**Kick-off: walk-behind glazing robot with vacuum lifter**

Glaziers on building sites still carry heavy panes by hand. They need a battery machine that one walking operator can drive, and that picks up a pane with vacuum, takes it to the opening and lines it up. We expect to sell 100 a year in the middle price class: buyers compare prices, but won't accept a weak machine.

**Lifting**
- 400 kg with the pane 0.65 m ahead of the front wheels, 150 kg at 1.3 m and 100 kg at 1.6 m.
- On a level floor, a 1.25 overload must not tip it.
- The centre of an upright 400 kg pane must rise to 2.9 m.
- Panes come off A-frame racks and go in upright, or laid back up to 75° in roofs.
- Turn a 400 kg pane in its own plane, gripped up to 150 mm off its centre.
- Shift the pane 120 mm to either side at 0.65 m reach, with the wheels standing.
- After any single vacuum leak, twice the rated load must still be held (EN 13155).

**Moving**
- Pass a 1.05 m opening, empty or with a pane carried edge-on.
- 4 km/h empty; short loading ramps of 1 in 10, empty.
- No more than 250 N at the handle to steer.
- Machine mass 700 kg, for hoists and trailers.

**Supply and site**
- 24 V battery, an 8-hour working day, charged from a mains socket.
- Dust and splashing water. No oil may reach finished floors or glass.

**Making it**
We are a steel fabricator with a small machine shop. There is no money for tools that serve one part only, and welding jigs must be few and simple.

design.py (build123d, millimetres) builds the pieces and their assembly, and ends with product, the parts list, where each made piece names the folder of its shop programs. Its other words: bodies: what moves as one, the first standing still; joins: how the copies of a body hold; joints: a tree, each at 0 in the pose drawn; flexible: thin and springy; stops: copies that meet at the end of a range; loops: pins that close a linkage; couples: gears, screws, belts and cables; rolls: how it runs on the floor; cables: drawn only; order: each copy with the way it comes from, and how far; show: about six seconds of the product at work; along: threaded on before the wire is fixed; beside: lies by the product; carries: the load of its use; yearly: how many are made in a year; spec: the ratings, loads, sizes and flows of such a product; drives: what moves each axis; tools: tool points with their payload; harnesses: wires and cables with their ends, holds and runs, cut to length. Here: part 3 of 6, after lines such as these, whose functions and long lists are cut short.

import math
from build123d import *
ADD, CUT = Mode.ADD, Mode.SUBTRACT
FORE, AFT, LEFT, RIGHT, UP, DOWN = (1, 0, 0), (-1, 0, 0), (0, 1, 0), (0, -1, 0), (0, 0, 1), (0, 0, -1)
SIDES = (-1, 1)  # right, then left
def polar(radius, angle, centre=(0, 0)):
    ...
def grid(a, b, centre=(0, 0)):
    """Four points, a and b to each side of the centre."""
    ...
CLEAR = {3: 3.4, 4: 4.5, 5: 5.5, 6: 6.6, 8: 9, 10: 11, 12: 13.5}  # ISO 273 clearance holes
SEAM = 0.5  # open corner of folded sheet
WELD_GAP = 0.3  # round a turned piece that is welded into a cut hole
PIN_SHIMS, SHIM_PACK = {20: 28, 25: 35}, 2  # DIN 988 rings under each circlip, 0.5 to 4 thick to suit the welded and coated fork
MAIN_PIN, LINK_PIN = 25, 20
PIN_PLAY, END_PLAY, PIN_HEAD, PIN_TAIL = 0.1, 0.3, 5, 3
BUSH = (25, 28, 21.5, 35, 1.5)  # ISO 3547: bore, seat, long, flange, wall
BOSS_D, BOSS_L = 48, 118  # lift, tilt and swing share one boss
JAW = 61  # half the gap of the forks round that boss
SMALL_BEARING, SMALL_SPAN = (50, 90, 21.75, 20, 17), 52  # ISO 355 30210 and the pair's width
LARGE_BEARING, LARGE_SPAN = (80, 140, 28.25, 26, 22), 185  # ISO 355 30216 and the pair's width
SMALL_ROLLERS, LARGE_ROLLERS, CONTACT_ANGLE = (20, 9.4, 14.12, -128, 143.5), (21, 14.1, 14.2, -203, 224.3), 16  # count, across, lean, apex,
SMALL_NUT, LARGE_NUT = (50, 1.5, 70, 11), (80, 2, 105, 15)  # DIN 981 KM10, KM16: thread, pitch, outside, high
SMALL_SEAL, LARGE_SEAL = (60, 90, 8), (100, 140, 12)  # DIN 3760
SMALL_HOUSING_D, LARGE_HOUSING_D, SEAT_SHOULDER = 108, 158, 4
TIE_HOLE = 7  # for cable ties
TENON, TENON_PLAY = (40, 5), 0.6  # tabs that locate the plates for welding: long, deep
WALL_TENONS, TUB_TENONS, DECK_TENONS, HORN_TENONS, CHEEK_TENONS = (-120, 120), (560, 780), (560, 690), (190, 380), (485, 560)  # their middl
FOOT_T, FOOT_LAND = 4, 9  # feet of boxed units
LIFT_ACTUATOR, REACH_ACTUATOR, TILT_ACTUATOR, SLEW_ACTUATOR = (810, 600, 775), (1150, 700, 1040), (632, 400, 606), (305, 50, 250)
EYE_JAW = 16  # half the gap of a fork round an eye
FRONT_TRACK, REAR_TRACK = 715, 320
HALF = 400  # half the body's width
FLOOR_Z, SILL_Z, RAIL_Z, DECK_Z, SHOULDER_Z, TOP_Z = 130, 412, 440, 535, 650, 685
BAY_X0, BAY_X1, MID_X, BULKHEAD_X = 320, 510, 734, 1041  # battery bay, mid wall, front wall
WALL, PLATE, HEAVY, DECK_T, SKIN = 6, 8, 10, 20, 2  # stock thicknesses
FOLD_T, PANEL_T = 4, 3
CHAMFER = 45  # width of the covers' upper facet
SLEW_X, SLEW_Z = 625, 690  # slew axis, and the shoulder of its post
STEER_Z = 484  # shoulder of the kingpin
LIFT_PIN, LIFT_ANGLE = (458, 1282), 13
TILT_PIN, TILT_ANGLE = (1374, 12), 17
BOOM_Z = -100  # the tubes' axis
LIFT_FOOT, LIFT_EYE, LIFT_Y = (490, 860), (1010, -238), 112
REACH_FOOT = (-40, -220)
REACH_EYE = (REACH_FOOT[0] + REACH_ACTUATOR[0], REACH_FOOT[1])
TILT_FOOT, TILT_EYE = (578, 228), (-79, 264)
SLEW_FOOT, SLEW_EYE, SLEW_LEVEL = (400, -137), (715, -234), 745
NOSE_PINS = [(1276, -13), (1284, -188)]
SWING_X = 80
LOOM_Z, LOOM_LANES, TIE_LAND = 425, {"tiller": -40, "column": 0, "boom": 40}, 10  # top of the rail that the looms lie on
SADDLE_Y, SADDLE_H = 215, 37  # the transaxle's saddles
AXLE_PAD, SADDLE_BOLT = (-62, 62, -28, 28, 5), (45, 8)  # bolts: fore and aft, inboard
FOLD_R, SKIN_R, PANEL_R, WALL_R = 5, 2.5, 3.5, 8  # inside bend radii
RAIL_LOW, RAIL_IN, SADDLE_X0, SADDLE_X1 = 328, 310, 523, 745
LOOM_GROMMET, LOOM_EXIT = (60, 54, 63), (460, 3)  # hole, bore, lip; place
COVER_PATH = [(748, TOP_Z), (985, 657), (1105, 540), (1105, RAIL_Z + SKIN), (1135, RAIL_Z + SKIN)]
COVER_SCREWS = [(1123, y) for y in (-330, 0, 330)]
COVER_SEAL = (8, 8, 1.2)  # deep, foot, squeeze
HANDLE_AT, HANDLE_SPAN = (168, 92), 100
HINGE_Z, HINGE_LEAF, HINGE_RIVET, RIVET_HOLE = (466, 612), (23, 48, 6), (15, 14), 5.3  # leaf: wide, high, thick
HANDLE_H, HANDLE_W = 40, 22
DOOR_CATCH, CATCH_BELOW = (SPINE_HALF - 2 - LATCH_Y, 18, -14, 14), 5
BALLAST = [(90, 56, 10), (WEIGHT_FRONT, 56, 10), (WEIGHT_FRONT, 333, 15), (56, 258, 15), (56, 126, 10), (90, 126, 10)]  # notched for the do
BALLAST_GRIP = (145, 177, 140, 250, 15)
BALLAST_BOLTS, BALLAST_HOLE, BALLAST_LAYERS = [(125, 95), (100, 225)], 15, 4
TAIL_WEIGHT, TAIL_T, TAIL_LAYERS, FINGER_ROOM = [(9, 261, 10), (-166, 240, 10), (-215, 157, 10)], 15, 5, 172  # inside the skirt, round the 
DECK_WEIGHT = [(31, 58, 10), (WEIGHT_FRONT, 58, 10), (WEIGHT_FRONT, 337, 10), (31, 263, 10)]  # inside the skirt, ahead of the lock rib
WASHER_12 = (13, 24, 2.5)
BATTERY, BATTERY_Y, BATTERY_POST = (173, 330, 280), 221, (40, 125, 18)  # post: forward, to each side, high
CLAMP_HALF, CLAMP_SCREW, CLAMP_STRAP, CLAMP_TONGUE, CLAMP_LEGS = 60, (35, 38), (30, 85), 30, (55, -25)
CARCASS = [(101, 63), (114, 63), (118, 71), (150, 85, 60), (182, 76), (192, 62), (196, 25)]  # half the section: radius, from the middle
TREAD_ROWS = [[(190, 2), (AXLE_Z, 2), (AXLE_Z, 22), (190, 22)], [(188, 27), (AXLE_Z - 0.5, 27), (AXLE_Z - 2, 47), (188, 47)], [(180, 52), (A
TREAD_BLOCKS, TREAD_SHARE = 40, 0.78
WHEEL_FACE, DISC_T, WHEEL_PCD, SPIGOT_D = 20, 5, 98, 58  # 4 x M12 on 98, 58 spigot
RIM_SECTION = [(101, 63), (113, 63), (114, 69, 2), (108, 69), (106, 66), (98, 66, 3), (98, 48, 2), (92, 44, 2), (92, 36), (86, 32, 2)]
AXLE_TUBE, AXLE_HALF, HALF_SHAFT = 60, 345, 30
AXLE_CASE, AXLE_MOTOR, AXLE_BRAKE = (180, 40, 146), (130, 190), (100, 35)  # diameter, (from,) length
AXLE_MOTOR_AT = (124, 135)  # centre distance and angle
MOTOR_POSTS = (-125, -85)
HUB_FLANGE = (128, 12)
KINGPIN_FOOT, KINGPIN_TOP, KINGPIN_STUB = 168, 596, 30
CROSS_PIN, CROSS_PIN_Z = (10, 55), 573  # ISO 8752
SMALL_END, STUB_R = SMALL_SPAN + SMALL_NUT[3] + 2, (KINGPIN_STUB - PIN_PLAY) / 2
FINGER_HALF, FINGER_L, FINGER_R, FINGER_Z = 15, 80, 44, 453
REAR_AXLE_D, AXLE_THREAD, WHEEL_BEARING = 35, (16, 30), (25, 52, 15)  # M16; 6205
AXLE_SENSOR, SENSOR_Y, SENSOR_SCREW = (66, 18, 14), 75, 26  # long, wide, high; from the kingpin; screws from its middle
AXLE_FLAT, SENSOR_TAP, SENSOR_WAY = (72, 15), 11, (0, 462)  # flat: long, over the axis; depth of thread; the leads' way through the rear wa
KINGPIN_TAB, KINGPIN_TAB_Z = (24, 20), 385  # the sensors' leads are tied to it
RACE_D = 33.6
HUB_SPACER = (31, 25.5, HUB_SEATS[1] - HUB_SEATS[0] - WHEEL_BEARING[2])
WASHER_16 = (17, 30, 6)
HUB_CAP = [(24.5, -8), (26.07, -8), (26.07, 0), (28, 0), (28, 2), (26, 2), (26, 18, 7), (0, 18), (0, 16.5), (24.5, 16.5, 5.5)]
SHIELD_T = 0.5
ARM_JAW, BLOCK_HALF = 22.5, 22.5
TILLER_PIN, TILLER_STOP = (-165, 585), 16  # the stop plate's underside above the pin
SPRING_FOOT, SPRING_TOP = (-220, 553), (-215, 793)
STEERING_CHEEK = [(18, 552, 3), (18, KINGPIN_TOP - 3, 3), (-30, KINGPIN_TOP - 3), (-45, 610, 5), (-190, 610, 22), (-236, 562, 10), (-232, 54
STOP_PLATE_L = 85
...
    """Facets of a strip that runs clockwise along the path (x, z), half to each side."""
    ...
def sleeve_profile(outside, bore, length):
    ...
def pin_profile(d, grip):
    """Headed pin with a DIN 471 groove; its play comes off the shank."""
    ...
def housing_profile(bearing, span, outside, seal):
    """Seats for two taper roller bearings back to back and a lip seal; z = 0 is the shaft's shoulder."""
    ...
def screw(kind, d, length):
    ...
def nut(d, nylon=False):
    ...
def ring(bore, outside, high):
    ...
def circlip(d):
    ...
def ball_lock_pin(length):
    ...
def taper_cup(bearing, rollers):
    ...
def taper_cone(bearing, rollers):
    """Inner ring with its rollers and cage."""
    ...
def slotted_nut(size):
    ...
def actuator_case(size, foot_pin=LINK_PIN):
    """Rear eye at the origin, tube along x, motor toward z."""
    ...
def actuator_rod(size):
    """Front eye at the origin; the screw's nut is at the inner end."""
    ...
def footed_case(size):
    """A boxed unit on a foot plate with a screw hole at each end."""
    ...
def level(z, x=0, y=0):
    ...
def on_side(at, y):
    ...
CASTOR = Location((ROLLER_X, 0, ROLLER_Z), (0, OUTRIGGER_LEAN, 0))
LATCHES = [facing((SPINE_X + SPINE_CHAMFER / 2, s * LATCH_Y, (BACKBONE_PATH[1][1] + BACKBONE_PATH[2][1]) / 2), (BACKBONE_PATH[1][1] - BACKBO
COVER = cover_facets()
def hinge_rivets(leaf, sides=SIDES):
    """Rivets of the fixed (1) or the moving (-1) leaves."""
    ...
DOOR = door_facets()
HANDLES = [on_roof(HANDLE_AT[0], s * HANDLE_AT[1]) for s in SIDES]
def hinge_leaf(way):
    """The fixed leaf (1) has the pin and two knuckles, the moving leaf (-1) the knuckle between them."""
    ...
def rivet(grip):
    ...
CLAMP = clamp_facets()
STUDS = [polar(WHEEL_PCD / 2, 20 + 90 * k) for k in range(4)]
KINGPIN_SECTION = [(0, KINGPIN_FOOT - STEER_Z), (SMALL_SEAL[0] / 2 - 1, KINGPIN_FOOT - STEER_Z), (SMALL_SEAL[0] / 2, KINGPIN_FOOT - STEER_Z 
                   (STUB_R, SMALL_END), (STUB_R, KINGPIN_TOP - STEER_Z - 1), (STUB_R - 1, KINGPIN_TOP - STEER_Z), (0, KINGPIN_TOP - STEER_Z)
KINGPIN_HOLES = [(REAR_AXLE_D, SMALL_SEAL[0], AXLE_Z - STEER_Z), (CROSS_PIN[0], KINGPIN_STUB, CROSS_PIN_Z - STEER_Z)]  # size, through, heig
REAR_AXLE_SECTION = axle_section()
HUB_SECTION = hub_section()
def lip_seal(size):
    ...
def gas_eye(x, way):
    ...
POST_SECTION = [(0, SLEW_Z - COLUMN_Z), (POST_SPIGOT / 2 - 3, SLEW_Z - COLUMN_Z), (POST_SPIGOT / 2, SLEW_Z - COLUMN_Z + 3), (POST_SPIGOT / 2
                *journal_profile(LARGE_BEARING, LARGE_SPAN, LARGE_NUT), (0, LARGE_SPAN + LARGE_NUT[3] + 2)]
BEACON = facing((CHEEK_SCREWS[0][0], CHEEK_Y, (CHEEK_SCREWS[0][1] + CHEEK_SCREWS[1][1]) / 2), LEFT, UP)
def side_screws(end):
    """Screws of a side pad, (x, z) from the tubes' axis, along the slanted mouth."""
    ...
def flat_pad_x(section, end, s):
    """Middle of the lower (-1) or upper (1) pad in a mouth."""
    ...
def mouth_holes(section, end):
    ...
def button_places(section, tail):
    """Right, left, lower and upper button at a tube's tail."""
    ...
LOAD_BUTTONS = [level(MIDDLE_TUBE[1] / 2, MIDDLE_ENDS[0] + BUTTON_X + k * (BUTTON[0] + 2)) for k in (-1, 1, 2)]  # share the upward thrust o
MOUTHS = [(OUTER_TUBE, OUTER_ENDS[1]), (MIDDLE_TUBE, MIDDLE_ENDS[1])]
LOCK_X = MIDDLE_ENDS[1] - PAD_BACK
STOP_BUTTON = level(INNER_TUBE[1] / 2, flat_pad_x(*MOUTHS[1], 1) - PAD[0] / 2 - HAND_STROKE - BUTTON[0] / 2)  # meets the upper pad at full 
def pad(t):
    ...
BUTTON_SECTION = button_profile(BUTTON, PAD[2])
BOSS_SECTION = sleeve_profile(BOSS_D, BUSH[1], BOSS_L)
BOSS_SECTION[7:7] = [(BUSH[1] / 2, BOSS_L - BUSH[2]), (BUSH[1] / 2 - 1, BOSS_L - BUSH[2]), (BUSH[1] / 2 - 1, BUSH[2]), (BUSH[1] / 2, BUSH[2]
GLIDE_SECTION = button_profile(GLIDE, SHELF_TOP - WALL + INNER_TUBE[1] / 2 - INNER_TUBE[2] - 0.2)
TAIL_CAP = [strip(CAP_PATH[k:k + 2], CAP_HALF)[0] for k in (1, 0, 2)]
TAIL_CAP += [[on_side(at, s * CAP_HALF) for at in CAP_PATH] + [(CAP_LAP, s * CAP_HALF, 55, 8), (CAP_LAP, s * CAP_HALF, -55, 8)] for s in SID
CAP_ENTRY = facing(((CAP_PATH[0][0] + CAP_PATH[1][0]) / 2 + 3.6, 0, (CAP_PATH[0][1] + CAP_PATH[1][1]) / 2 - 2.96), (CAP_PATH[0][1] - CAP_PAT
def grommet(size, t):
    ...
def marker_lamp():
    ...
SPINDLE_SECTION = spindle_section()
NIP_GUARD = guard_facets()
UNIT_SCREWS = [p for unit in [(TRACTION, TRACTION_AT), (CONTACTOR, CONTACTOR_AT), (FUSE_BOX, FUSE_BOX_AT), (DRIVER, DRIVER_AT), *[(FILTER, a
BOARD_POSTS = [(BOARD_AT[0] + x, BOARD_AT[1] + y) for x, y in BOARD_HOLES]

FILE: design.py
def make_cover_seal():
    """Its bead fills the joint between front cover and saddle panels; its foot is stuck inside the cover."""
    with BuildPart() as part:
        deep, foot, squeeze = COVER_SEAL
        edge = both_sides([(HALF, RAIL_Z + 4), (HALF, SHOULDER_Z, 6), (HALF - CHAMFER, TOP_Z, 6)])
        for x0, x1, wall, top in ((SADDLE_X1 - squeeze, COVER_PATH[0][0], SEAM, SEAM), (COVER_PATH[0][0], COVER_PATH[0][0] + foot, SKIN, SKIN + SEAM)):
            with BuildSketch(Plane.YZ.offset(x0)):
                outline(inset(edge, [wall, top, top, top, wall, 0]))
                outline(inset(edge, [deep] * 5 + [-1]), CUT)
            extrude(amount=x1 - x0)
    return part.part


def make_front_cover():
    with BuildPart() as part:
        folded(COVER, SKIN, SKIN_R)
        for x, y in COVER_SCREWS:
            drill(CLEAR[6], (x, y, RAIL_Z), UP, SKIN)
    return part.part


def make_left_door():
    with BuildPart() as part:
        folded(DOOR, SKIN, SKIN_R)
        for s in SIDES:
            drill_at(HANDLES[1] * level(SKIN, s * HANDLE_SPAN / 2), CLEAR[6], 3 * SKIN)
        for at in hinge_rivets(-1, [1]):
            drill(RIVET_HOLE, at, RIGHT, SKIN)
        drill_at(LATCHES[1] * level(SKIN), PLUNGER_HOLE, 3 * SKIN)
    return part.part


def make_right_door():
    with BuildPart() as part:
        mirror(make_left_door(), Plane.XZ)
    return part.part


def make_hinge_fixed_leaf():
    return hinge_leaf(1)


def make_hinge_moving_leaf():
    return hinge_leaf(-1)


def make_panel_rivet():
    return rivet(HINGE_LEAF[2] / 2 + PANEL_T)


def make_door_rivet():
    return rivet(HINGE_LEAF[2] / 2 + SKIN)


def make_door_handle():
    with BuildPart() as part:
        with BuildSketch(Plane.XZ):
            outline(both_sides([(HANDLE_SPAN / 2 - 12, HANDLE_H - 13, 8), (HANDLE_SPAN / 2 - 10, 0), (HANDLE_SPAN / 2 + 11, 0), (HANDLE_SPAN / 2 + 8, HANDLE_H, 12)]))
        extrude(amount=HANDLE_W / 2, both=True)
        fillet([e for f in part.faces().filter_by(Axis.Y) for e in f.edges() if e.center().Z > 1], 3)
        for s in SIDES:
            drill(6, (s * HANDLE_SPAN / 2, 0, 0), UP, 12)
    return part.part


def make_handle_screw():
    return screw("ISO7380", 6, 12)


def make_door_catch():
    with BuildPart() as part:
        with BuildSketch():
            oblong(*DOOR_CATCH)
            holes(CLEAR[10], (0, 0))
        extrude(amount=WALL)
    return part.part


def make_latch_boss():
    return make_plunger_boss()


def make_saddle_screw():
    return screw("ISO7380", 6, 12)


def make_cover_screw():
    return screw("ISO7380", 6, 12)


def make_kick_screw():
    return screw("ISO7380", 6, 10)


def make_ballast_plate():
    with BuildPart() as part:
        with BuildSketch():
            outline(BALLAST)
            oblong(*BALLAST_GRIP, mode=CUT)
            holes(BALLAST_HOLE, *BALLAST_BOLTS)
        extrude(amount=DECK_T)
    return part.part


def make_tail_weight():
    with BuildPart() as part:
        with BuildSketch():
            outline(both_sides(TAIL_WEIGHT, 1))
            holes(FINGER_ROOM, (0, 0))
        extrude(amount=TAIL_T)
    return part.part


def make_deck_weight():
    """One stack hangs under each side of the deck; the sensors' leads run between them."""
    with BuildPart() as part:
        with BuildSketch():
            outline(DECK_WEIGHT)
        extrude(amount=TAIL_T)
    return part.part


def make_ballast_washer():
    return ring(*WASHER_12)


def make_ballast_bolt():
    return screw("ISO4017", 12, 100)


def make_battery():
    with BuildPart() as part:
        wide, long, high = BATTERY
        block(-wide / 2, wide / 2, -long / 2, long / 2, 0, high, 6)
        for s in SIDES:
            rod(22, (BATTERY_POST[0], s * BATTERY_POST[1], high), UP, 6)
            rod(8, (BATTERY_POST[0], s * BATTERY_POST[1], high), UP, BATTERY_POST[2])
    return part.part


def make_battery_clamp():
    """Lies on the battery and reaches down over its ends and its front."""
    with BuildPart() as part:
        folded(CLAMP, PANEL_T, PANEL_R)
        for s in SIDES:
            drill(CLEAR[6], (0, s * CLAMP_SCREW[0], CLAMP_SCREW[1]), FORE, PANEL_T)
    return part.part


def make_clamp_screw():
    return screw("ISO4762", 6, 10)


def make_tyre():
    with BuildPart() as part:
        pitch = 360 / TREAD_BLOCKS
        turned(both_sides(CARCASS, 1))
        rows = [[(c[0], -c[1], *c[2:]) for c in row] for row in TREAD_ROWS[::-1]] + TREAD_ROWS
        lugs = [Solid.revolve(Plane.XZ * figure(row), pitch * TREAD_SHARE, Axis.Z) for row in rows]
        add([Rot(0, 0, pitch * (k + n % 2 / 2 - TREAD_SHARE / 2)) * lug for n, lug in enumerate(lugs) for k in range(TREAD_BLOCKS)])
    return part.part


def make_rim():
    with BuildPart() as part:
        turned(both_sides(RIM_SECTION, 1))
        with BuildSketch(Plane.XY.offset(WHEEL_FACE)):
            Circle(RIM_SECTION[-1][0] + 1)
            holes(SPIGOT_D + 0.2, (0, 0))
            holes(CLEAR[12], *STUDS)
        extrude(amount=DISC_T)
    return part.part


def make_transaxle():
    """Gear case with differential, axle tubes, saddles, motor and brake."""
    with BuildPart() as part:
        x, z = polar(*AXLE_MOTOR_AT)
        case, y, wide = AXLE_CASE
        rod(AXLE_TUBE, (0, -AXLE_HALF, 0), LEFT, 2 * AXLE_HALF)
        rod(case, (0, y, 0), LEFT, wide, 25)
        rod(case + 20, (0, y + wide / 2 - 10, 0), LEFT, 20)  # joint flange of the case
        rod(AXLE_MOTOR[0] + 14, (x, y, z), LEFT, wide - 40, 6)
        rod(AXLE_MOTOR[0], (x, y, z), RIGHT, AXLE_MOTOR[1])
        rod(AXLE_BRAKE[0], (x, y - AXLE_MOTOR[1], z), RIGHT, AXLE_BRAKE[1])
        for post in MOTOR_POSTS:
            rod(20, (x, post, z), UP, AXLE_MOTOR[0] / 2 + 10)
            rod(6, (x, post, z), UP, AXLE_MOTOR[0] / 2 + 22)
        for s in SIDES:
            block(-60, 60, s * SADDLE_Y - 25, s * SADDLE_Y + 25, SADDLE_H - 10, SADDLE_H)
            block(-25, 25, s * SADDLE_Y - 25, s * SADDLE_Y + 25, 0, SADDLE_H)
            for t in SIDES:
                drill(CLEAR[10], (t * SADDLE_BOLT[0], s * (SADDLE_Y - SADDLE_BOLT[1]), SADDLE_H), DOWN, 10)
            drill(HALF_SHAFT + 0.1, (0, s * AXLE_HALF, 0), (0, -s, 0), 240)
            drill(HALF_SHAFT + 16, (0, s * (AXLE_HALF - 9.9), 0), (0, -s, 0), 16.2)  # wheel bearing
    return part.part


def make_half_shaft():
    with BuildPart() as part:
        r, tube, back = HALF_SHAFT / 2, AXLE_HALF - FRONT_TRACK / 2, WHEEL_FACE - HUB_FLANGE[1]
        turned([(0, tube - 238), (r, tube - 238), (r, tube - 26), (r + 7.9, tube - 26), (r + 7.9, tube - 10), (r, tube - 10), (r, back), (HUB_FLANGE[0] / 2, back), (HUB_FLANGE[0] / 2, WHEEL_FACE),
                (SPIGOT_D / 2, WHEEL_FACE), (SPIGOT_D / 2, WHEEL_FACE + 28, 3), (0, WHEEL_FACE + 28)])
        hexagon(24, WHEEL_FACE + 28, WHEEL_FACE + 38)
        for x, y in STUDS:
            rod(12, (x, y, WHEEL_FACE), UP, 22)
    return part.part


def make_axle_bolt():
    return screw("ISO4762", 10, 20)


def make_wheel_nut():
    return nut(12)


def make_kingpin():
    with BuildPart() as part:
        turned(KINGPIN_SECTION)
        for size, length, z in KINGPIN_HOLES:
            drill(size, (0, -length, z), LEFT, 2 * length)
    return part.part


def make_lock_finger():
    with BuildPart() as part:
        with BuildSketch():
            Circle(FINGER_R)
            oblong(-FINGER_L, 0, -FINGER_HALF, FINGER_HALF, 3)
            holes(SMALL_SEAL[0] + WELD_GAP, (0, 0))
        extrude(amount=HEAVY)
    return part.part


def make_kingpin_tab():
    with BuildPart() as part:
        long, high = KINGPIN_TAB
        with BuildSketch():
            outline([(0, -high / 2), (long, -high / 2, 3), (long, high / 2, 3), (0, high / 2)])
            holes(TIE_HOLE, (long - high / 2, 0))
        extrude(amount=PANEL_T)
    return part.part


def make_rear_axle():
    with BuildPart() as part:
        turned(REAR_AXLE_SECTION)
        for s in SIDES:
            block(AXLE_FLAT[1], REAR_AXLE_D, -REAR_AXLE_D, REAR_AXLE_D, s * SENSOR_Y - AXLE_FLAT[0] / 2, s * SENSOR_Y + AXLE_FLAT[0] / 2, mode=CUT)
            for t in SIDES:
                drill(6, (AXLE_FLAT[1], 0, s * SENSOR_Y + t * SENSOR_SCREW), AFT, SENSOR_TAP)
    return part.part


def make_axle_sensor():
    """Reads the axle's bending, and so the load on one rear wheel."""
    with BuildPart() as part:
        long, wide, high = AXLE_SENSOR
        block(-wide / 2, wide / 2, -long / 2, long / 2, 0, PLATE, 3, Axis.Z)
        block(-wide / 2, wide / 2, 8 - SENSOR_SCREW, SENSOR_SCREW - 8, PLATE, high, 2, Axis.Z)
        for s in SIDES:
            drill(CLEAR[6], (0, s * SENSOR_SCREW, 0), UP, PLATE)
    return part.part


def make_sensor_screw():
    return screw("ISO4762", 6, 16)


def make_rear_hub():
    with BuildPart() as part:
        turned(HUB_SECTION)
        for x, y in STUDS:
            drill(12, (x, y, WHEEL_FACE), DOWN, HUB_FLANGE[1])
    return part.part


def make_wheel_bearing_outer():
    return ring(RACE_D + 0.1, *WHEEL_BEARING[1:])


def make_wheel_bearing_inner():
    return ring(WHEEL_BEARING[0], RACE_D, WHEEL_BEARING[2])


def make_hub_spacer():
    with BuildPart() as part:
        turned(sleeve_profile(*HUB_SPACER))
    return part.part


def make_hub_washer():
    return ring(*WASHER_16)


def make_hub_nut():
    return nut(16, nylon=True)


def make_hub_cap():
    with BuildPart() as part:
        turned(HUB_CAP)
    return part.part


def make_wheel_bolt():
    return screw("ISO4017", 12, 20)


def make_small_cup():
    return taper_cup(SMALL_BEARING, SMALL_ROLLERS)


def make_small_cone():
    return taper_cone(SMALL_BEARING, SMALL_ROLLERS)


def make_small_seal():
    return lip_seal(SMALL_SEAL)


def make_bearing_shield():
    with BuildPart() as part:
        bore, rim, cup = SMALL_BEARING[0] / 2 + 0.1, SMALL_BEARING[1] / 2 - 0.8, SMALL_BEARING[4] - SMALL_BEARING[2] + 0.1
        turned([(bore, 0), (rim - SHIELD_T, 0), (rim - SHIELD_T, cup), (rim, cup), (rim, SHIELD_T), (bore, SHIELD_T)])
    return part.part


def make_small_slotted_nut():
    return slotted_nut(SMALL_NUT)


def make_steering_block():
    with BuildPart() as part:
        block(-BLOCK_HALF, BLOCK_HALF, -ARM_JAW, ARM_JAW, STEER_Z + SMALL_END, KINGPIN_TOP)
        drill(KINGPIN_STUB, (0, 0, KINGPIN_TOP), DOWN, KINGPIN_TOP - STEER_Z)
        drill(CROSS_PIN[0], (0, -ARM_JAW, CROSS_PIN_Z), LEFT, 2 * ARM_JAW)
    return part.part


def make_steering_cheek():
    with BuildPart() as part:
        with BuildSketch():
            outline(STEERING_CHEEK)
            holes(CROSS_PIN[0], (0, CROSS_PIN_Z))
            holes(12.2, TILLER_PIN)
            holes(8.2, SPRING_FOOT)
        extrude(amount=WALL)
    return part.part


def make_tiller_stop():
    """Its rear edge stops the tiller both upright and lowered."""
    with BuildPart() as part:
        with BuildSketch():
            oblong(0, STOP_PLATE_L, -ARM_JAW, ARM_JAW)
            holes(TIE_HOLE, *[(STOP_PLATE_L - 35, s * 9) for s in SIDES])
        extrude(amount=WALL)
    return part.part


def make_cross_pin():
    return ring(CROSS_PIN[0] - 4, *CROSS_PIN)


def make_tiller_tube():
    with BuildPart() as part:
        wide, deep, wall = TILLER_TUBE
        box_tube(TILLER_TUBE, *TILLER_ENDS)
        drill(TILLER_SLEEVE[0], (0, -wide / 2, 0), LEFT, wide)
        drill(CLEAR[8], (TILLER_BOLT_Z, -wide / 2, 0), LEFT, wide)
        drill(LEAD_GROMMET[0], (TILLER_CABLE_Z, 0, -deep / 2), UP, wall)
    return part.part


def make_tiller_sleeve():
    with BuildPart() as part:
        turned(sleeve_profile(TILLER_SLEEVE[0] - PIN_PLAY, *TILLER_SLEEVE[1:]))
    return part.part


def make_tiller_bolt():
    return screw("ISO4017", 12, 75)


def make_tiller_nut():
    return nut(12, nylon=True)


def make_spring_lug():
    with BuildPart() as part:
        with BuildSketch():
            outline(SPRING_LUG)
            holes(8.2, (0, 0))
        extrude(amount=WALL)
    return part.part


def make_gas_spring_tube():
    with BuildPart() as part:
        _, _, rod_d, tube, body = GAS_SPRING
        rod(tube, (GAS_EYE[3], 0, 0), FORE, body, 2)
        gas_eye(0, 1)
        drill(rod_d + 0.2, (GAS_EYE[3] + body, 0, 0), AFT, body - 6)
    return part.part


def make_gas_spring_rod():
    with BuildPart() as part:
        long, stroke, rod_d, _, _ = GAS_SPRING
        rod(rod_d, (long - GAS_EYE[3], 0, 0), AFT, long - 2 * GAS_EYE[3] - stroke - rod_d)
        gas_eye(long, -1)
    return part.part


def make_spring_spacer():
    return ring(*SPRING_SPACER)


def make_spring_foot_bolt():
    return screw("ISO4017", 8, 70)


def make_spring_top_bolt():
    return screw("ISO4017", 8, 35)


def make_spring_nut():
    return nut(8, nylon=True)


def make_tiller_head():
    with BuildPart() as part:
        for z, deep, wide, x in HEAD_SECTIONS:
            with BuildSketch(Plane.XY.offset(z)):
                oblong(x - deep / 2, x + deep / 2, -wide / 2, wide / 2, 18)
        loft()
        for s in SIDES:
            with BuildLine() as grip:
                Spline(*[(x, s * y, z) for x, y, z in GRIP_PATH])
            with BuildSketch(Plane(grip.line @ 0, z_dir=grip.line % 0)):
                Circle(GRIP_D / 2)
            sweep()
        block(-21.8, 21.8, -16.8, 16.8, -45, 0, 4, Axis.Z)  # spigot in the tube
        rod(14, (THROTTLE_AT[0], -THROTTLE_AT[1], THROTTLE_AT[2]), LEFT, 2 * THROTTLE_AT[1])
        for s in SIDES:
            drill(8, (0, s * 16.8, TILLER_BOLT_Z - TILLER_ENDS[1]), (0, -s, 0), 13)
    return part.part


def make_belly_button():
    with BuildPart() as part:
        for z, deep, wide in BELLY_SECTIONS:
            with BuildSketch(Plane.XY.offset(z)):
                RectangleRounded(deep, wide, 18)
        loft()
    return part.part


def make_throttle_wing():
    with BuildPart() as part:
        with BuildSketch():
            outline(THROTTLE_WING)
        extrude(amount=THROTTLE_T)
    return part.part


def make_tiller_head_screw():
    return screw("ISO7380", 8, 12)


def make_stabiliser_lug():
    with BuildPart() as part:
        with BuildSketch():
            outline(both_sides(STABILISER_LUG, 1))
            holes(LINK_PIN, (0, 0))
            holes(16, (-INDEX_R, 0))
            oblong(LUG_BACK, LUG_BACK + TENON[1], -TENON[0] / 2, TENON[0] / 2)
        extrude(amount=HEAVY)
    return part.part


def make_stabiliser_stop():
    """One face meets the stowed arm, the other the arm swung out."""
    with BuildPart() as part:
        with BuildSketch():
            outline(STABILISER_STOP)
            holes(STOP_ROOM, (0, 0))
        extrude(amount=HEAVY)
    return part.part


def make_stabiliser_arm():
    with BuildPart() as part:
        box_tube(ARM_TUBE, *ARM_ENDS)
        drill(LINK_PIN, (0, 0, -ARM_TUBE[1] / 2), UP, ARM_TUBE[1])
    return part.part


def make_index_sector():
    with BuildPart() as part:
        with BuildSketch():
            outline(INDEX_SECTOR)
            holes(LINK_PIN, (0, 0))
            holes(INDEX_HOLE, (-INDEX_R, 0), (0, INDEX_R))
        extrude(amount=SECTOR_T)
    return part.part


def make_roller_bracket():
    with BuildPart() as part:
        folded(strip(ROLLER_PATH, ROLLER_HALF), HEAVY, BRACKET_R)
        for x, y in ROLLER_SCREWS:
            drill_at(CASTOR * level(ROLLER_DROP + HEAVY, x, y), CLEAR[6], HEAVY)
    return part.part


def make_roller_fork():
    with BuildPart() as part:
        out = ROLLER_W / 2 + 4.5
        block(-out, out, -34, 34, ROLLER_DROP - WALL, ROLLER_DROP)
        with BuildSketch(Plane.YZ.offset(-out), Plane.YZ.offset(out - 4)):
            outline(both_sides([(12, -14, 10), (30, ROLLER_DROP - WALL)]))
        extrude(amount=4)
        rod(12, (-out, 0, 0), FORE, 2 * out)
        for x, y in ROLLER_SCREWS:
            drill(6, (x, y, ROLLER_DROP), DOWN, WALL)
    return part.part


def make_roller():
    with BuildPart() as part:
        turned(both_sides([(6.1, ROLLER_W / 2), (ROLLER_D / 2, ROLLER_W / 2, 8), (ROLLER_D / 2, 1.5, 6), (14, 1.5)], 1))
    return part.part


def make_roller_screw():
    return screw("ISO4762", 6, 16)


def make_slew_post():
    with BuildPart() as part:
        turned(POST_SECTION)
    return part.part


def make_large_cup():
    return taper_cup(LARGE_BEARING, LARGE_ROLLERS)


def make_large_cone():
    return taper_cone(LARGE_BEARING, LARGE_ROLLERS)


def make_large_seal():
    return lip_seal(LARGE_SEAL)


def make_large_slotted_nut():
    return slotted_nut(LARGE_NUT)


def make_column_foot():
    """Its arm on the right takes the slew actuator's rod."""
    with BuildPart() as part:
        with BuildSketch():
            outline(COLUMN_FOOT)
            holes(POST_SPIGOT + WELD_GAP, (SLEW_X, 0))
            holes(LINK_PIN, SLEW_EYE)
            mortises(HEAVY, *[(x, s * (JAW + HEAVY / 2)) for x in CHEEK_TENONS for s in SIDES])
        extrude(amount=FOOT_PLATE_T)
    return part.part


def make_slew_jaw():
    with BuildPart() as part:
        folded(strip(JAW_PATH, JAW_HALF), JAW_T, WALL_R)
        drill(LINK_PIN, (0, 0, -EYE_JAW), DOWN, JAW_T)
    return part.part

def make_column_cheek():
    with BuildPart() as part:
        with BuildSketch():
            outline(COLUMN_CHEEK)
            holes(MAIN_PIN, LIFT_PIN)
            holes(LINK_PIN, LIFT_FOOT)
            holes(6, *CHEEK_SCREWS)
            holes(TIE_HOLE, CHEEK_TIE)
            tenons(CHEEK_TENONS, COLUMN_Z)
        extrude(amount=HEAVY)
    return part.part


def make_column_wing():
    """Closes the column behind and carries the outer lugs of the lift actuators."""
    with BuildPart() as part:
        with BuildSketch():
            outline(both_sides(COLUMN_WING))
            holes(16, PENDANT_SOCKET)
            holes(TIE_HOLE, *[(WING_TIE + s * TIE_LAND, COLUMN_WING[-1][1] - 15) for s in SIDES])
        extrude(amount=WING_T)
    return part.part


def make_column_web():
    with BuildPart() as part:
        with BuildSketch():
            oblong(-JAW, JAW, COLUMN_Z, WEB_TOP)
        extrude(amount=HEAVY)
    return part.part


def make_lift_lug():
    with BuildPart() as part:
        with BuildSketch():
            outline(LIFT_LUG)
            holes(LINK_PIN, LIFT_FOOT)
        extrude(amount=HEAVY)
    return part.part


def make_pendant_holder():
    with BuildPart() as part:
        folded(PENDANT_HOLDER, SKIN, SKIN_R)
        for at in CHEEK_SCREWS[:2]:
            drill(CLEAR[6], on_side(at, -CHEEK_Y), RIGHT, SKIN)
    return part.part


def make_holder_screw():
    return screw("ISO7380", 6, 10)


def make_beacon_base():
    with BuildPart() as part:
        low, high = BEACON_SEAT
        block(-low, high, -18, 18, 0, FOOT_T, 5, Axis.Z)
        block(low, high - 2, -16, 16, 0, BEACON_OUT)
        rod(BEACON_D, (low, 0, BEACON_OUT), FORE, high - low, 3)
        drill(LENS_THREAD[0], (high, 0, BEACON_OUT), AFT, LENS_THREAD[1] + 1)
        for _, z in CHEEK_SCREWS[:2]:
            drill(CLEAR[6], (z - BEACON.position.Z, 0, 0), UP, FOOT_T)
    return part.part


def make_beacon_lens():
    with BuildPart() as part:
        rod(LENS_THREAD[0], (0, 0, 0), DOWN, LENS_THREAD[1])
        turned([(0, 0), (BEACON_D / 2 - 3, 0), (BEACON_D / 2 - 4, 50, 10), (0, 50)])
    return part.part


def make_stop_box():
    with BuildPart() as part:
        footed_case(STOP_BOX)
    return part.part


def make_stop_button():
    with BuildPart() as part:
        turned(MUSHROOM)
    return part.part


def make_station_screw():
    return screw("ISO4762", 6, 12)


def make_pendant_socket():
    with BuildPart() as part:
        hexagon(19, 0, 4)
        rod(16, (0, 0, 0), DOWN, 15)
        drill(12, (0, 0, 4), DOWN, 9)
    return part.part


def make_pendant_plug():
    with BuildPart() as part:
        turned(PLUG)
    return part.part


def make_pendant():
    with BuildPart() as part:
        block(0, PENDANT[0], -PENDANT[1] / 2, PENDANT[1] / 2, 0, PENDANT[2], 10)
        rod(MAGNET[0], (MAGNET[2], 0, 0), DOWN, MAGNET[1])
        for x in (14, PENDANT[0] - 14):
            block(x - 4, x + 4, -24, 24, -MAGNET[1], 0, 3, Axis.Z)  # feet
        for x in PENDANT_KEYS:
            for s in SIDES:
                rod(18, (x, s * 14, PENDANT[2] - 3), UP, 6, 2)
    return part.part


def make_pendant_stop():
    return make_stop_button()


def make_outer_tube():
    with BuildPart() as part:
        box_tube(OUTER_TUBE, *OUTER_ENDS, MITRE)
        mouth_holes(*MOUTHS[0])
        for x in SHELF_SCREWS:
            drill(CLEAR[5], (x, SHELF_Y, -OUTER_TUBE[1] / 2), UP, OUTER_TUBE[2])
        for s in SIDES:
            for at in CAP_SCREWS:
                drill(4, on_side(at, s * OUTER_TUBE[0] / 2), (0, -s, 0), OUTER_TUBE[2])
    return part.part


def make_middle_tube():
    with BuildPart() as part:
        box_tube(MIDDLE_TUBE, *MIDDLE_ENDS, MITRE)
        mouth_holes(*MOUTHS[1])
        for place in button_places(MIDDLE_TUBE, MIDDLE_ENDS[0]) + LOAD_BUTTONS:
            drill_at(place, BUTTON[1], MIDDLE_TUBE[2])
        drill(LOCK_PIN_D + 0.5, (LOCK_X, -MIDDLE_TUBE[0] / 2, 0), LEFT, MIDDLE_TUBE[0])
    return part.part


def make_inner_tube():
    with BuildPart() as part:
        box_tube(INNER_TUBE, *INNER_ENDS, MITRE)
        for place in button_places(INNER_TUBE, INNER_ENDS[0]) + [STOP_BUTTON]:
            drill_at(place, BUTTON[1], INNER_TUBE[2])
        for k in range(3):
            drill(LOCK_PIN_D + 0.5, (LOCK_X - k * HAND_STROKE / 2, -INNER_TUBE[0] / 2, 0), LEFT, INNER_TUBE[0])
        for x, s in INNER_TIES:
            for y in (0, s * 16):
                drill(TIE_HOLE, (x, y, s * INNER_TUBE[1] / 2), (0, 0, -s), INNER_TUBE[2])
        drill(CLEAR[4], (CHAIN_SCREWS[1][0], SHELF_Y + CHAIN_SCREWS[1][1], INNER_TUBE[1] / 2), DOWN, INNER_TUBE[2])
    return part.part


def make_wear_pad():
    return pad(PAD[2])


def make_pad_shim():
    return pad(SLIDE_SHIM)


def make_button_shim():
    return ring(*BUTTON_SHIM, SLIDE_SHIM)


def make_slide_button():
    with BuildPart() as part:
        turned(BUTTON_SECTION)
    return part.part


def make_pad_washer():
    return ring(*PAD_WASHER)


def make_side_pad_screw():
    return screw("ISO4017", 8, 20)


def make_pad_strap():
    with BuildPart() as part:
        with BuildSketch():
            RectangleRounded(*PAD_STRAP)
            holes(8, (-PAD_SCREW, 0), (PAD_SCREW, 0))
        extrude(amount=PLATE)
    return part.part


def make_flat_pad_screw():
    return screw("ISO7380", 8, 16)


def make_outer_collar():
    """Stiffens the mouth, and is the inner lug of a lift actuator."""
    with BuildPart() as part:
        with BuildSketch():
            outline(OUTER_COLLAR)
            holes(LINK_PIN, LIFT_EYE)
            holes(8, *[(x, z + BOOM_Z) for x, z in side_screws(OUTER_ENDS[1])])
        extrude(amount=PLATE)
    return part.part


def make_left_gusset():
    """Flares out from the boom to be the outer lug of a lift actuator."""
    with BuildPart() as part:
        folded(GUSSET, WALL, WALL_R)
        drill(LINK_PIN, on_side(LIFT_EYE, GUSSET_OUT), RIGHT, WALL)
    return part.part


def make_right_gusset():
    with BuildPart() as part:
        mirror(make_left_gusset(), Plane.XZ)
    return part.part


def make_lug_rib():
    """Boxes collar and gusset above the lift actuator's eye."""
    with BuildPart() as part:
        with BuildSketch():
            oblong(*RIB_ENDS, 0, RIB_W)
        extrude(amount=PLATE)
    return part.part


def make_collar_tie():
    """Carries on the ribs between the collars; a key reaches the lower pad's screw through it."""
    with BuildPart() as part:
        with BuildSketch():
            oblong(TIE_REAR, RIB_ENDS[1], -OUTER_TUBE[0] / 2, OUTER_TUBE[0] / 2)
            holes(KEY_HOLE, (flat_pad_x(*MOUTHS[0], -1) - PAD_SCREW, 0))
        extrude(amount=PLATE)
    return part.part


def make_pivot_ear():
    with BuildPart() as part:
        with BuildSketch():
            outline(PIVOT_EAR)
            holes(BOSS_D + WELD_GAP, (0, 0))
        extrude(amount=PLATE)
    return part.part


def make_boom_boss():
    with BuildPart() as part:
        turned(BOSS_SECTION)
    return part.part


def make_bush():
    with BuildPart() as part:
        bore, seat, long, flange, wall = BUSH
        turned([(bore / 2, wall - long), (seat / 2 - 0.2, wall - long), (seat / 2, wall - long + 0.6), (seat / 2, 0), (flange / 2, 0), (flange / 2, wall), (bore / 2, wall)])
    return part.part


def make_lifting_ear():
    with BuildPart() as part:
        with BuildSketch():
            outline(LIFTING_EAR)
            holes(14, LIFTING_HOLE)
        extrude(amount=WALL)
    return part.part


def make_reach_lug():
    with BuildPart() as part:
        with BuildSketch():
            outline(REACH_LUG)
            holes(LINK_PIN, REACH_FOOT)
        extrude(amount=HEAVY)
    return part.part


def make_loom_shelf():
    """Stays in the inner tube over the whole stroke; the energy chain unrolls on it."""
    with BuildPart() as part:
        with BuildSketch():
            oblong(*SHELF_ENDS, -9, 9, 3)
            holes(5, *[(x, 0) for x in SHELF_SCREWS])
            holes(4, CHAIN_SCREWS[0])
            holes(GLIDE[1], (GLIDE_X, 0))
        extrude(amount=WALL)
    return part.part


def make_shelf_glide():
    """Carries the shelf's tip on the inner tube's floor."""
    with BuildPart() as part:
        turned(GLIDE_SECTION)
    return part.part


def make_shelf_spacer():
    return ring(*SPRING_SPACER[:2], SHELF_TOP - WALL + OUTER_TUBE[1] / 2 - OUTER_TUBE[2])


def make_shelf_screw():
    return screw("ISO4762", 5, 40)


def make_energy_chain():
    with BuildPart() as part:
        wide, high, wall = CHAIN
        for less, mode in ((0, ADD), (wall, CUT)):
            a, b, z = CHAIN_R - high / 2 + less, CHAIN_R + high / 2 - less - 0.2, high / 2 + CHAIN_R - 0.2
            with BuildSketch(Plane.XZ):
                with Locations((CHAIN_BEND, z)):
                    Circle(b)
                    Circle(a, mode=CUT)
                oblong(CHAIN_BEND - 2 * b, CHAIN_BEND, z - 2 * b, z + 2 * b, mode=CUT)
                for x, s in zip(CHAIN_ENDS, SIDES):
                    oblong(x, CHAIN_BEND, z + s * a, z + s * b)
            extrude(amount=wide / 2 - less, both=True, mode=mode)
        for x0, z in zip(CHAIN_ENDS, (high - wall, 2 * CHAIN_R)):
            with Locations(*[(x + 14, 0, z) for x in range(x0, CHAIN_BEND - CHAIN_PITCH, CHAIN_PITCH)]):
                Box(12, wide - 2 * wall, 4 * wall, mode=CUT)  # between the crossbars
        block(CHAIN_SCREWS[0][0] - 8, CHAIN_ENDS[0], -9, 9, 0, wall)  # tongue of the fixed end
        drill(CLEAR[4], (*CHAIN_SCREWS[0], 0), UP, wall)
    return part.part


def make_chain_bracket():
    with BuildPart() as part:
        block(-8, 8, -6.8, 6.8, -CHAIN[1], 0, 2, Axis.Z)
        drill(4, (0, 0, 0), DOWN, 9)
    return part.part


def make_short_chain_screw():
    return screw("ISO7380", 4, 8)


def make_long_chain_screw():
    return screw("ISO7380", 4, 12)


def make_tail_cap():
    with BuildPart() as part:
        folded(TAIL_CAP, SKIN, SKIN_R)
        for at in CAP_SCREWS:
            drill(CLEAR[4], on_side(at, -CAP_HALF), LEFT, 2 * CAP_HALF)
        drill_at(CAP_ENTRY, GROMMET[0], SKIN)
    return part.part


def make_cap_grommet():
    return grommet(GROMMET, SKIN)


def make_lead_grommet():
    return grommet(LEAD_GROMMET, WALL)


def make_sensor_grommet():
    return grommet(SENSOR_GROMMET, WALL)


def make_loom_grommet():
    return grommet(LOOM_GROMMET, FOLD_T)


def make_tube_grommet():
    return grommet(LEAD_GROMMET, TILLER_TUBE[2])


def make_tiller_grommet():
    return grommet(LEAD_GROMMET, FOLD_T)


def make_cap_screw():
    return screw("ISO7380", 4, 6)


def make_middle_collar():
    with BuildPart() as part:
        with BuildSketch():
            outline(MIDDLE_COLLAR)
            holes(LINK_PIN, REACH_EYE)
            holes(LOCK_PIN_D + 1, (LOCK_X, BOOM_Z))
            holes(8, *[(x, z + BOOM_Z) for x, z in side_screws(MIDDLE_ENDS[1])])
        extrude(amount=PLATE)
    return part.part


def make_lock_pin():
    return ball_lock_pin(LOCK_PIN_L)


def make_swing_lock_pin():
    return ball_lock_pin(SWING_LOCK_L)


def make_nose_cheek():
    """Its rear edge meets the middle tube's mouth."""
    with BuildPart() as part:
        with BuildSketch():
            outline(NOSE_CHEEK)
            holes(NOSE_TUBE[0] + WELD_GAP, *NOSE_PINS)
            holes(16, (1255, -112))
        extrude(amount=PLATE)
    return part.part


def make_nose_tube():
    with BuildPart() as part:
        turned(sleeve_profile(*NOSE_TUBE))
    return part.part


def make_truss_plate():
    with BuildPart() as part:
        with BuildSketch():
            outline(TRUSS)
            for window in TRUSS_WINDOWS:
                outline(window, CUT)
            holes(MAIN_PIN, TILT_PIN, TILT_FOOT, *NOSE_PINS)
            with Locations(*LAMPS):
                SlotOverall(52, 12, mode=CUT)
            holes(4, *[(x + s * LAMP[3], z) for x, z in LAMPS for s in SIDES])
        extrude(amount=PLATE)
    return part.part


def make_truss_tie():
    with BuildPart() as part:
        with BuildSketch():
            Rectangle(TRUSS_TIE_W, 2 * JAW)
            holes(TIE_HOLE, *[(0, s * TIE_LAND) for s in SIDES])
        extrude(amount=WALL)
    return part.part


def make_red_lamp():
    return marker_lamp()


def make_green_lamp():
    return marker_lamp()


def make_lamp_screw():
    return screw("ISO4762", 4, 10)


def make_yoke_cheek():
    with BuildPart() as part:
        with BuildSketch():
            oblong(*YOKE_CHEEK)
            holes(BOSS_D + WELD_GAP, (0, 0))
        extrude(amount=YOKE_T)
    return part.part


def make_yoke_plate():
    with BuildPart() as part:
        with BuildSketch():
            oblong(YOKE_BACK, SWING_X, -YOKE_R, YOKE_R)
            with Locations((SWING_X, 0)):
                Circle(YOKE_R)
            holes(BOSS_D + WELD_GAP, (SWING_X, 0))
            holes(SWING_HOLE, *[polar(SWING_LOCK_R, a, (SWING_X, 0)) for a in SWING_STEPS])
        extrude(amount=YOKE_T)
    return part.part


def make_yoke_boss():
    with BuildPart() as part:
        turned(BOSS_SECTION)
    return part.part


def make_tilt_lever():
    """The foot's front edge stops the swing."""
    with BuildPart() as part:
        with BuildSketch():
            outline(TILT_LEVER)
            holes(LINK_PIN, TILT_EYE)
            holes(TIE_HOLE, *[(LEVER_TIE[0], LEVER_TIE[1] + s * TIE_LAND) for s in SIDES])
        extrude(amount=HEAVY)
    return part.part


def make_upper_fork_plate():
    with BuildPart() as part:
        with BuildSketch():
            outline(both_sides(FORK_PLATE, 1))
            holes(MAIN_PIN, (SWING_X, 0))
            holes(FORK_GROMMET[0], (FORK_WAY_X, 0))
            holes(SWING_HOLE, (SWING_X + SWING_LOCK_R, 0))
        extrude(amount=YOKE_T)
    return part.part


def make_fork_grommet():
    return grommet(FORK_GROMMET, YOKE_T)


def make_lower_fork_plate():
    with BuildPart() as part:
        with BuildSketch():
            outline(both_sides(LOWER_FORK_PLATE, 1))
            holes(MAIN_PIN, (SWING_X, 0))
            holes(SWING_HOLE, (SWING_X + SWING_LOCK_R, 0))
            holes(5, (UNION_X + 1, 0))
        extrude(amount=HEAVY)
    return part.part


def make_fork_wall():
    """Carries the spindle's housing and, above it, the gear motor."""
    with BuildPart() as part:
        with BuildSketch():
            outline(FORK_WALL)
            holes(SMALL_HOUSING_D + WELD_GAP, (0, 0))
            holes(40.3, PINION_AT)
            holes(CLEAR[8], *grid(MOTOR_BOLT, MOTOR_BOLT, PINION_AT))
            with Locations(PINION_AT):
                holes(4, *NIP_SCREWS)
        extrude(amount=YOKE_T)
    return part.part


def make_spindle_housing():
    with BuildPart() as part:
        turned(housing_profile(SMALL_BEARING, SMALL_SPAN, SMALL_HOUSING_D, SMALL_SEAL[2]))
    return part.part


def make_spindle():
    with BuildPart() as part:
        turned(SPINDLE_SECTION)
        for x, y in HUB_BOLTS:
            drill(10, (x, y, SPINDLE_X - GEAR_X), UP, SPINDLE_FLANGE[1])
    return part.part


def make_gear_wheel():
    """The spindle's flange lies in the recess behind the hub."""
    with BuildPart() as part:
        with BuildSketch():
            involute_teeth(WHEEL_TEETH)
            holes(GEAR_SPIGOT, (0, 0))
            holes(CLEAR[10], *HUB_BOLTS)
        extrude(amount=GEAR_W)
        with BuildSketch() as windows:
            Circle(GEAR_RIM_R)
            holes(2 * GEAR_HUB_R, (0, 0))
            with PolarLocations(GEAR_RIM_R / 2, SPOKES, 30):
                Rectangle(GEAR_RIM_R + 10, SPOKE_W, mode=CUT)
            fillet(windows.vertices(), 8)
        extrude(amount=GEAR_W, mode=CUT)
        turned(GEAR_RECESS, CUT)
    return part.part


def make_pinion():
    with BuildPart() as part:
        with BuildSketch():
            involute_teeth(PINION_TEETH)
            holes(MOTOR_SHAFT, (0, 0))
            oblong(0, KEY[1], -KEY[0] / 2, KEY[0] / 2, KEY[2], CUT)
        extrude(amount=PINION_W)
    return part.part


def make_worm_gearbox():
    with BuildPart() as part:
        (case, deep), (x, z, barrel, y0, y1) = WORM_CASE, WORM_BARREL
        rod(case, (0, 0, 0), DOWN, deep, 8)
        block(x, 0, -case / 2 - 14, case / 2 + 4, 8 - deep, -1, 6)
        block(x - barrel / 2, x + barrel / 2, y0, y1, z - barrel / 2, z + barrel / 2, 20)
        rod(barrel - 6, (x, y0 + 20, z), RIGHT, y0 + 20 - WORM_MOTOR[1])  # motor flange
        rod(52, (0, 0, 4 - deep), DOWN, 10, 2)  # bearing cap
        drill(40, (0, 0, -deep - 6), UP, 3)
        for y in (0, 50):
            rod(16, (x - barrel / 2, y, z), AFT, 3)  # oil plugs
        rod(40, (0, 0, 0), UP, 4)
        drill(MOTOR_SHAFT + 0.1, (0, 0, 4), DOWN, 50)
        drill(56, (0, 0, -19.9), DOWN, 16.2)  # room of the worm wheel
        for at in grid(MOTOR_BOLT, MOTOR_BOLT):
            drill(8, (*at, 0), DOWN, 16)
    return part.part


def make_worm_motor():
    with BuildPart() as part:
        rod(WORM_MOTOR[0], (WORM_BARREL[0], WORM_MOTOR[1], WORM_BARREL[1]), RIGHT, WORM_MOTOR[1] - WORM_MOTOR[2], 3)
    return part.part


def make_worm_shaft():
    with BuildPart() as part:
        r, face = MOTOR_SHAFT / 2 - 0.02, FORK_WALL_X - PINION_X
        turned([(0, face - 45), (r, face - 45), (r, face - 36), (27, face - 36), (27, face - 20), (r, face - 20), (r, face + 5), (r + 3, face + 5), (r + 3, 0), (r, 0), (r, PINION_W - 0.5), (0, PINION_W - 0.5)])
        block(0, KEY[1] - 0.3, 0.02 - KEY[0] / 2, KEY[0] / 2 - 0.02, 0, PINION_W - 2, KEY[2], Axis.Z)
        drill(8, (0, 0, PINION_W - 0.5), DOWN, 18)
    return part.part


def make_pinion_washer():
    return ring(*LARGE_WASHER)


def make_pinion_screw():
    return screw("ISO7380", 8, 16)


def make_motor_screw():
    return screw("ISO7380", 8, 25)


def make_pinion_guard():
    """Closes round the pinion and over both nips of the mesh."""
    with BuildPart() as part:
        folded(NIP_GUARD, SKIN, SKIN_R)
        drill(NIP_HOLE, (0, 0, NIP_BOX[2]), DOWN, SKIN)
        for at in NIP_SCREWS:
            drill(CLEAR[4], (*at, 0), UP, SKIN)
    return part.part


def make_guard_screw():
    return screw("ISO7380", 4, 8)


def make_union_rotor():
    with BuildPart() as part:
        turned(UNION_ROTOR)
    return part.part


def make_union_stator():
    with BuildPart() as part:
        block(-20, 20, -20, 20, 2.5, 22, 5, Axis.Z)
        block(-7, 7, 0, JAW - 3, 2.5, 11.5)  # torque arm
        turned(UNION_ROOM, CUT)
        block(-2.55, 2.55, JAW - 14, JAW, 2.5, 11.5, mode=CUT)  # its slot floats on the screw's shank
    return part.part


def make_union_screw():
    return screw("ISO4762", 5, 20)


def make_hub_plate():
    with BuildPart() as part:
        with BuildSketch():
            RectangleRounded(*HUB_PLATE)
            holes(HOSE_BORE, (0, 0))
            holes(CLEAR[10], *HUB_BOLTS)
        extrude(amount=HEAVY)
    return part.part


def make_spine():
    with BuildPart() as part:
        wide, deep, wall = SPINE_TUBE
        box_tube(SPINE_TUBE, -SPINE_L / 2, SPINE_L / 2)
        drill(HOSE_BORE, (0, 0, -deep / 2), UP, deep)
        for s in SIDES:
            drill(4, (s * MANIFOLD_SCREW, 0, deep / 2), DOWN, wall)
            drill(5, (s * SPINE_STOP, 0, deep / 2), DOWN, wall)
            for x in SPINE_HOLES:
                drill(INDEX_HOLE, (s * x, -wide / 2, 0), LEFT, wide)
    return part.part


def make_spine_plug():
    with BuildPart() as part:
        wide, deep, wall = SPINE_TUBE
        block(-deep / 2, deep / 2, -wide / 2, wide / 2, 0, wall, 2 * wall, Axis.Z)
        block(wall - deep / 2, deep / 2 - wall, wall - wide / 2, wide / 2 - wall, -15, 0, wall, Axis.Z)
        block(wall + 2 - deep / 2, deep / 2 - wall - 2, wall + 2 - wide / 2, wide / 2 - wall - 2, -15, 0, 2, Axis.Z, CUT)
    return part.part


def make_hub_bolt():
    return screw("ISO4762", 10, 35)


def make_stop_screw():
    return screw("ISO4762", 5, 8)

def make_spine_sleeve():
    with BuildPart() as part:
        box_tube(SPINE_SLEEVE, *SLEEVE_ENDS)
        drill(16, (SLEEVE_LOCK, SPINE_SLEEVE[0] / 2, 0), RIGHT, SPINE_SLEEVE[2])
        drill(8, (SLEEVE_KNOB, SPINE_SLEEVE[0] / 2, 0), RIGHT, SPINE_SLEEVE[2])
    return part.part


def make_hose_tab():
    """The hoses are tied to the sleeve, so that it can slide along the spine."""
    with BuildPart() as part:
        with BuildSketch():
            oblong(*HOSE_TAB)
            holes(TIE_HOLE, *grid(TIE_LAND, TAB_TIE[1], (TAB_TIE[0], 0)))
        extrude(amount=PANEL_T)
    return part.part


def make_crossbar():
    with BuildPart() as part:
        box_tube(BAR_TUBE, -BAR_L / 2, BAR_L / 2)
        for s in SIDES:
            drill(5, (s * BAR_STOP, BAR_TUBE[0] / 2, 0), RIGHT, BAR_TUBE[2])
            for x in BAR_HOLES:
                drill(INDEX_HOLE, (s * x, 0, -BAR_TUBE[1] / 2), UP, BAR_TUBE[1])
    return part.part


def make_cup_sleeve():
    with BuildPart() as part:
        box_tube(CUP_SLEEVE, -CUP_SLEEVE_L / 2, CUP_SLEEVE_L / 2)
        drill(16, (CUP_LOCK, 0, CUP_SLEEVE[1] / 2), DOWN, CUP_SLEEVE[2])
        drill(8, (CUP_KNOB, 0, CUP_SLEEVE[1] / 2), DOWN, CUP_SLEEVE[2])
    return part.part


def make_cup_flange():
    with BuildPart() as part:
        with BuildSketch():
            RectangleRounded(*CUP_FLANGE)
            holes(CLEAR[10], (0, -CUP_SCREW), (0, CUP_SCREW))
        extrude(amount=WALL)
    return part.part


def make_plunger_boss():
    """Tapped through, with the wall that it is welded to."""
    with BuildPart() as part:
        with BuildSketch():
            Circle(PLUNGER_BOSS_D / 2)
            holes(16, (0, 0))
        extrude(amount=WALL)
    return part.part


def make_knob_boss():
    with BuildPart() as part:
        with BuildSketch():
            Circle(KNOB_BOSS_D / 2)
            holes(8, (0, 0))
        extrude(amount=WALL)
    return part.part


def make_plunger_body():
    with BuildPart() as part:
        rod(16, (0, 0, -10), UP, 36)
        hexagon(19, 0, 8)
        drill(10.05, (0, 0, -10), UP, 36)
        drill(13, (0, 0, 4), UP, 4 + PLUNGER_TRAVEL)  # room of collar and spring
    return part.part


def make_plunger_pin():
    with BuildPart() as part:
        turned(PLUNGER_PIN)
    return part.part


def make_star_knob():
    with BuildPart() as part:
        with BuildSketch(Plane.XY.offset(KNOB[1] - 13)) as star:
            Circle(KNOB[0] / 2)
            holes(14, *[polar(KNOB[0] / 2 + 3, 60 * k) for k in range(6)])
            fillet(star.vertices(), 3)
        extrude(amount=13)
        rod(18, (0, 0, 0), UP, KNOB[1] - 13)
        rod(8, (0, 0, 0), DOWN, KNOB[2])
    return part.part


def make_cup_plate():
    with BuildPart() as part:
        turned(CUP_PLATE)
        block(-10, 10, CUP_PORT[1] - 9, CUP_PORT[1] + 9, CUP_PORT[2] - 10, 22, 3)  # elbow
        for s in SIDES:
            drill(10, (0, s * CUP_SCREW, 0), UP, 18)
    return part.part


def make_cup_lip():
    with BuildPart() as part:
        turned(CUP_LIP)
    return part.part


def make_cup_screw():
    return screw("ISO4762", 10, 20)


def make_gauge_bracket():
    with BuildPart() as part:
        with BuildSketch():
            outline(GAUGE_BRACKET)
            oblong(*GAUGE_WINDOW, mode=CUT)
            holes(13.5, GAUGE_AT)
        extrude(amount=PANEL_T)
    return part.part


def make_gauge():
    with BuildPart() as part:
        turned(GAUGE_CASE)
        hexagon(17, 0, 8)
        rod(G_QUARTER[0], (0, 0, 0), DOWN, 13)
    return part.part


def make_gauge_dial():
    with BuildPart() as part:
        rod(48, (0, 0, 29), UP, 1)
        with BuildSketch(Plane.XY.offset(30)):
            with PolarLocations(20, 11, 135, 297):
                Rectangle(5, 0.8)
        extrude(amount=-0.3, mode=CUT)
        block(-4, 18, -0.8, 0.8, 30, 31)  # pointer
    return part.part


def make_gauge_tee():
    with BuildPart() as part:
        block(-TEE[0] / 2, TEE[0] / 2, -TEE[1] / 2, TEE[1] / 2, -TEE[2], 0, 3, Axis.X)
        drill(G_QUARTER[0], (0, 0, 0), DOWN, 14)
    return part.part


def make_manifold():
    with BuildPart() as part:
        deep, wide, high = MANIFOLD
        block(0, deep, -wide / 2, wide / 2, -high / 2, high / 2, 3, Axis.Z)
        for s in SIDES:
            drill(CLEAR[4], (0, 0, s * MANIFOLD_SCREW), FORE, deep)
    return part.part


def make_manifold_screw():
    return screw("ISO4762", 4, 30)


def make_lift_actuator():
    return actuator_case(LIFT_ACTUATOR)


def make_lift_rod():
    return actuator_rod(LIFT_ACTUATOR)


def make_reach_actuator():
    return actuator_case(REACH_ACTUATOR)


def make_reach_rod():
    return actuator_rod(REACH_ACTUATOR)


def make_tilt_actuator():
    return actuator_case(TILT_ACTUATOR, MAIN_PIN)


def make_tilt_rod():
    return actuator_rod(TILT_ACTUATOR)


def make_slew_actuator():
    return actuator_case(SLEW_ACTUATOR)


def make_slew_rod():
    return actuator_rod(SLEW_ACTUATOR)


def make_pivot_pin():
    with BuildPart() as part:
        turned(pin_profile(MAIN_PIN, PIVOT_GRIP))
    return part.part


def make_swing_pin():
    with BuildPart() as part:
        turned(pin_profile(MAIN_PIN, SWING_GRIP))
    return part.part


def make_truss_pin():
    with BuildPart() as part:
        turned(pin_profile(MAIN_PIN, TRUSS_GRIP))
    return part.part


def make_eye_pin():
    with BuildPart() as part:
        turned(pin_profile(LINK_PIN, EYE_GRIP))
    return part.part


def make_lug_pin():
    with BuildPart() as part:
        turned(pin_profile(LINK_PIN, LUG_GRIP))
    return part.part


def make_foot_pin():
    with BuildPart() as part:
        turned(pin_profile(LINK_PIN, FOOT_GRIP))
    return part.part


def make_reach_pin():
    with BuildPart() as part:
        turned(pin_profile(LINK_PIN, REACH_GRIP))
    return part.part


def make_large_shim():
    return ring(MAIN_PIN, PIN_SHIMS[MAIN_PIN], SHIM_PACK)


def make_small_shim():
    return ring(LINK_PIN, PIN_SHIMS[LINK_PIN], SHIM_PACK)


def make_large_circlip():
    return circlip(MAIN_PIN)


def make_small_circlip():
    return circlip(LINK_PIN)


def make_short_spacer():
    return ring(*SPACER_TUBE, MIDDLE_TUBE[0] / 2 - SPACER_Y - 0.5)


def make_lift_spacer():
    return ring(*SPACER_TUBE, LIFT_Y - SPACER_Y - OUTER_TUBE[0] / 2 - PLATE - 0.5)


def make_tilt_spacer():
    return ring(*WIDE_SPACER_TUBE, JAW - SPACER_Y - 0.5)


def make_tray_bearer():
    with BuildPart() as part:
        with BuildSketch():
            oblong(MID_X + WALL + 6, BULKHEAD_X, -24, 24, 3)
            holes(6, *[(x, 0) for x, y in TRAY_SCREWS if y > 0])
        extrude(amount=WALL)
    return part.part


def make_electrics_tray():
    with BuildPart() as part:
        with BuildSketch():
            oblong(*TRAY)
            holes(CLEAR[6], *TRAY_SCREWS)
            holes(CLINCH_HOLE, *UNIT_SCREWS)
            holes(STANDOFF[0], *BOARD_POSTS)
            oblong(MID_X, TRAY_NOTCH[0], -TRAY_NOTCH[1], TRAY_NOTCH[1], 10, CUT)
            holes(TIE_HOLE, *[(TRAY_TIE[0] + s * TIE_LAND, TRAY_TIE[1]) for s in SIDES])
        extrude(amount=PANEL_T)
    return part.part


def make_tray_screw():
    return screw("ISO4762", 6, 10)
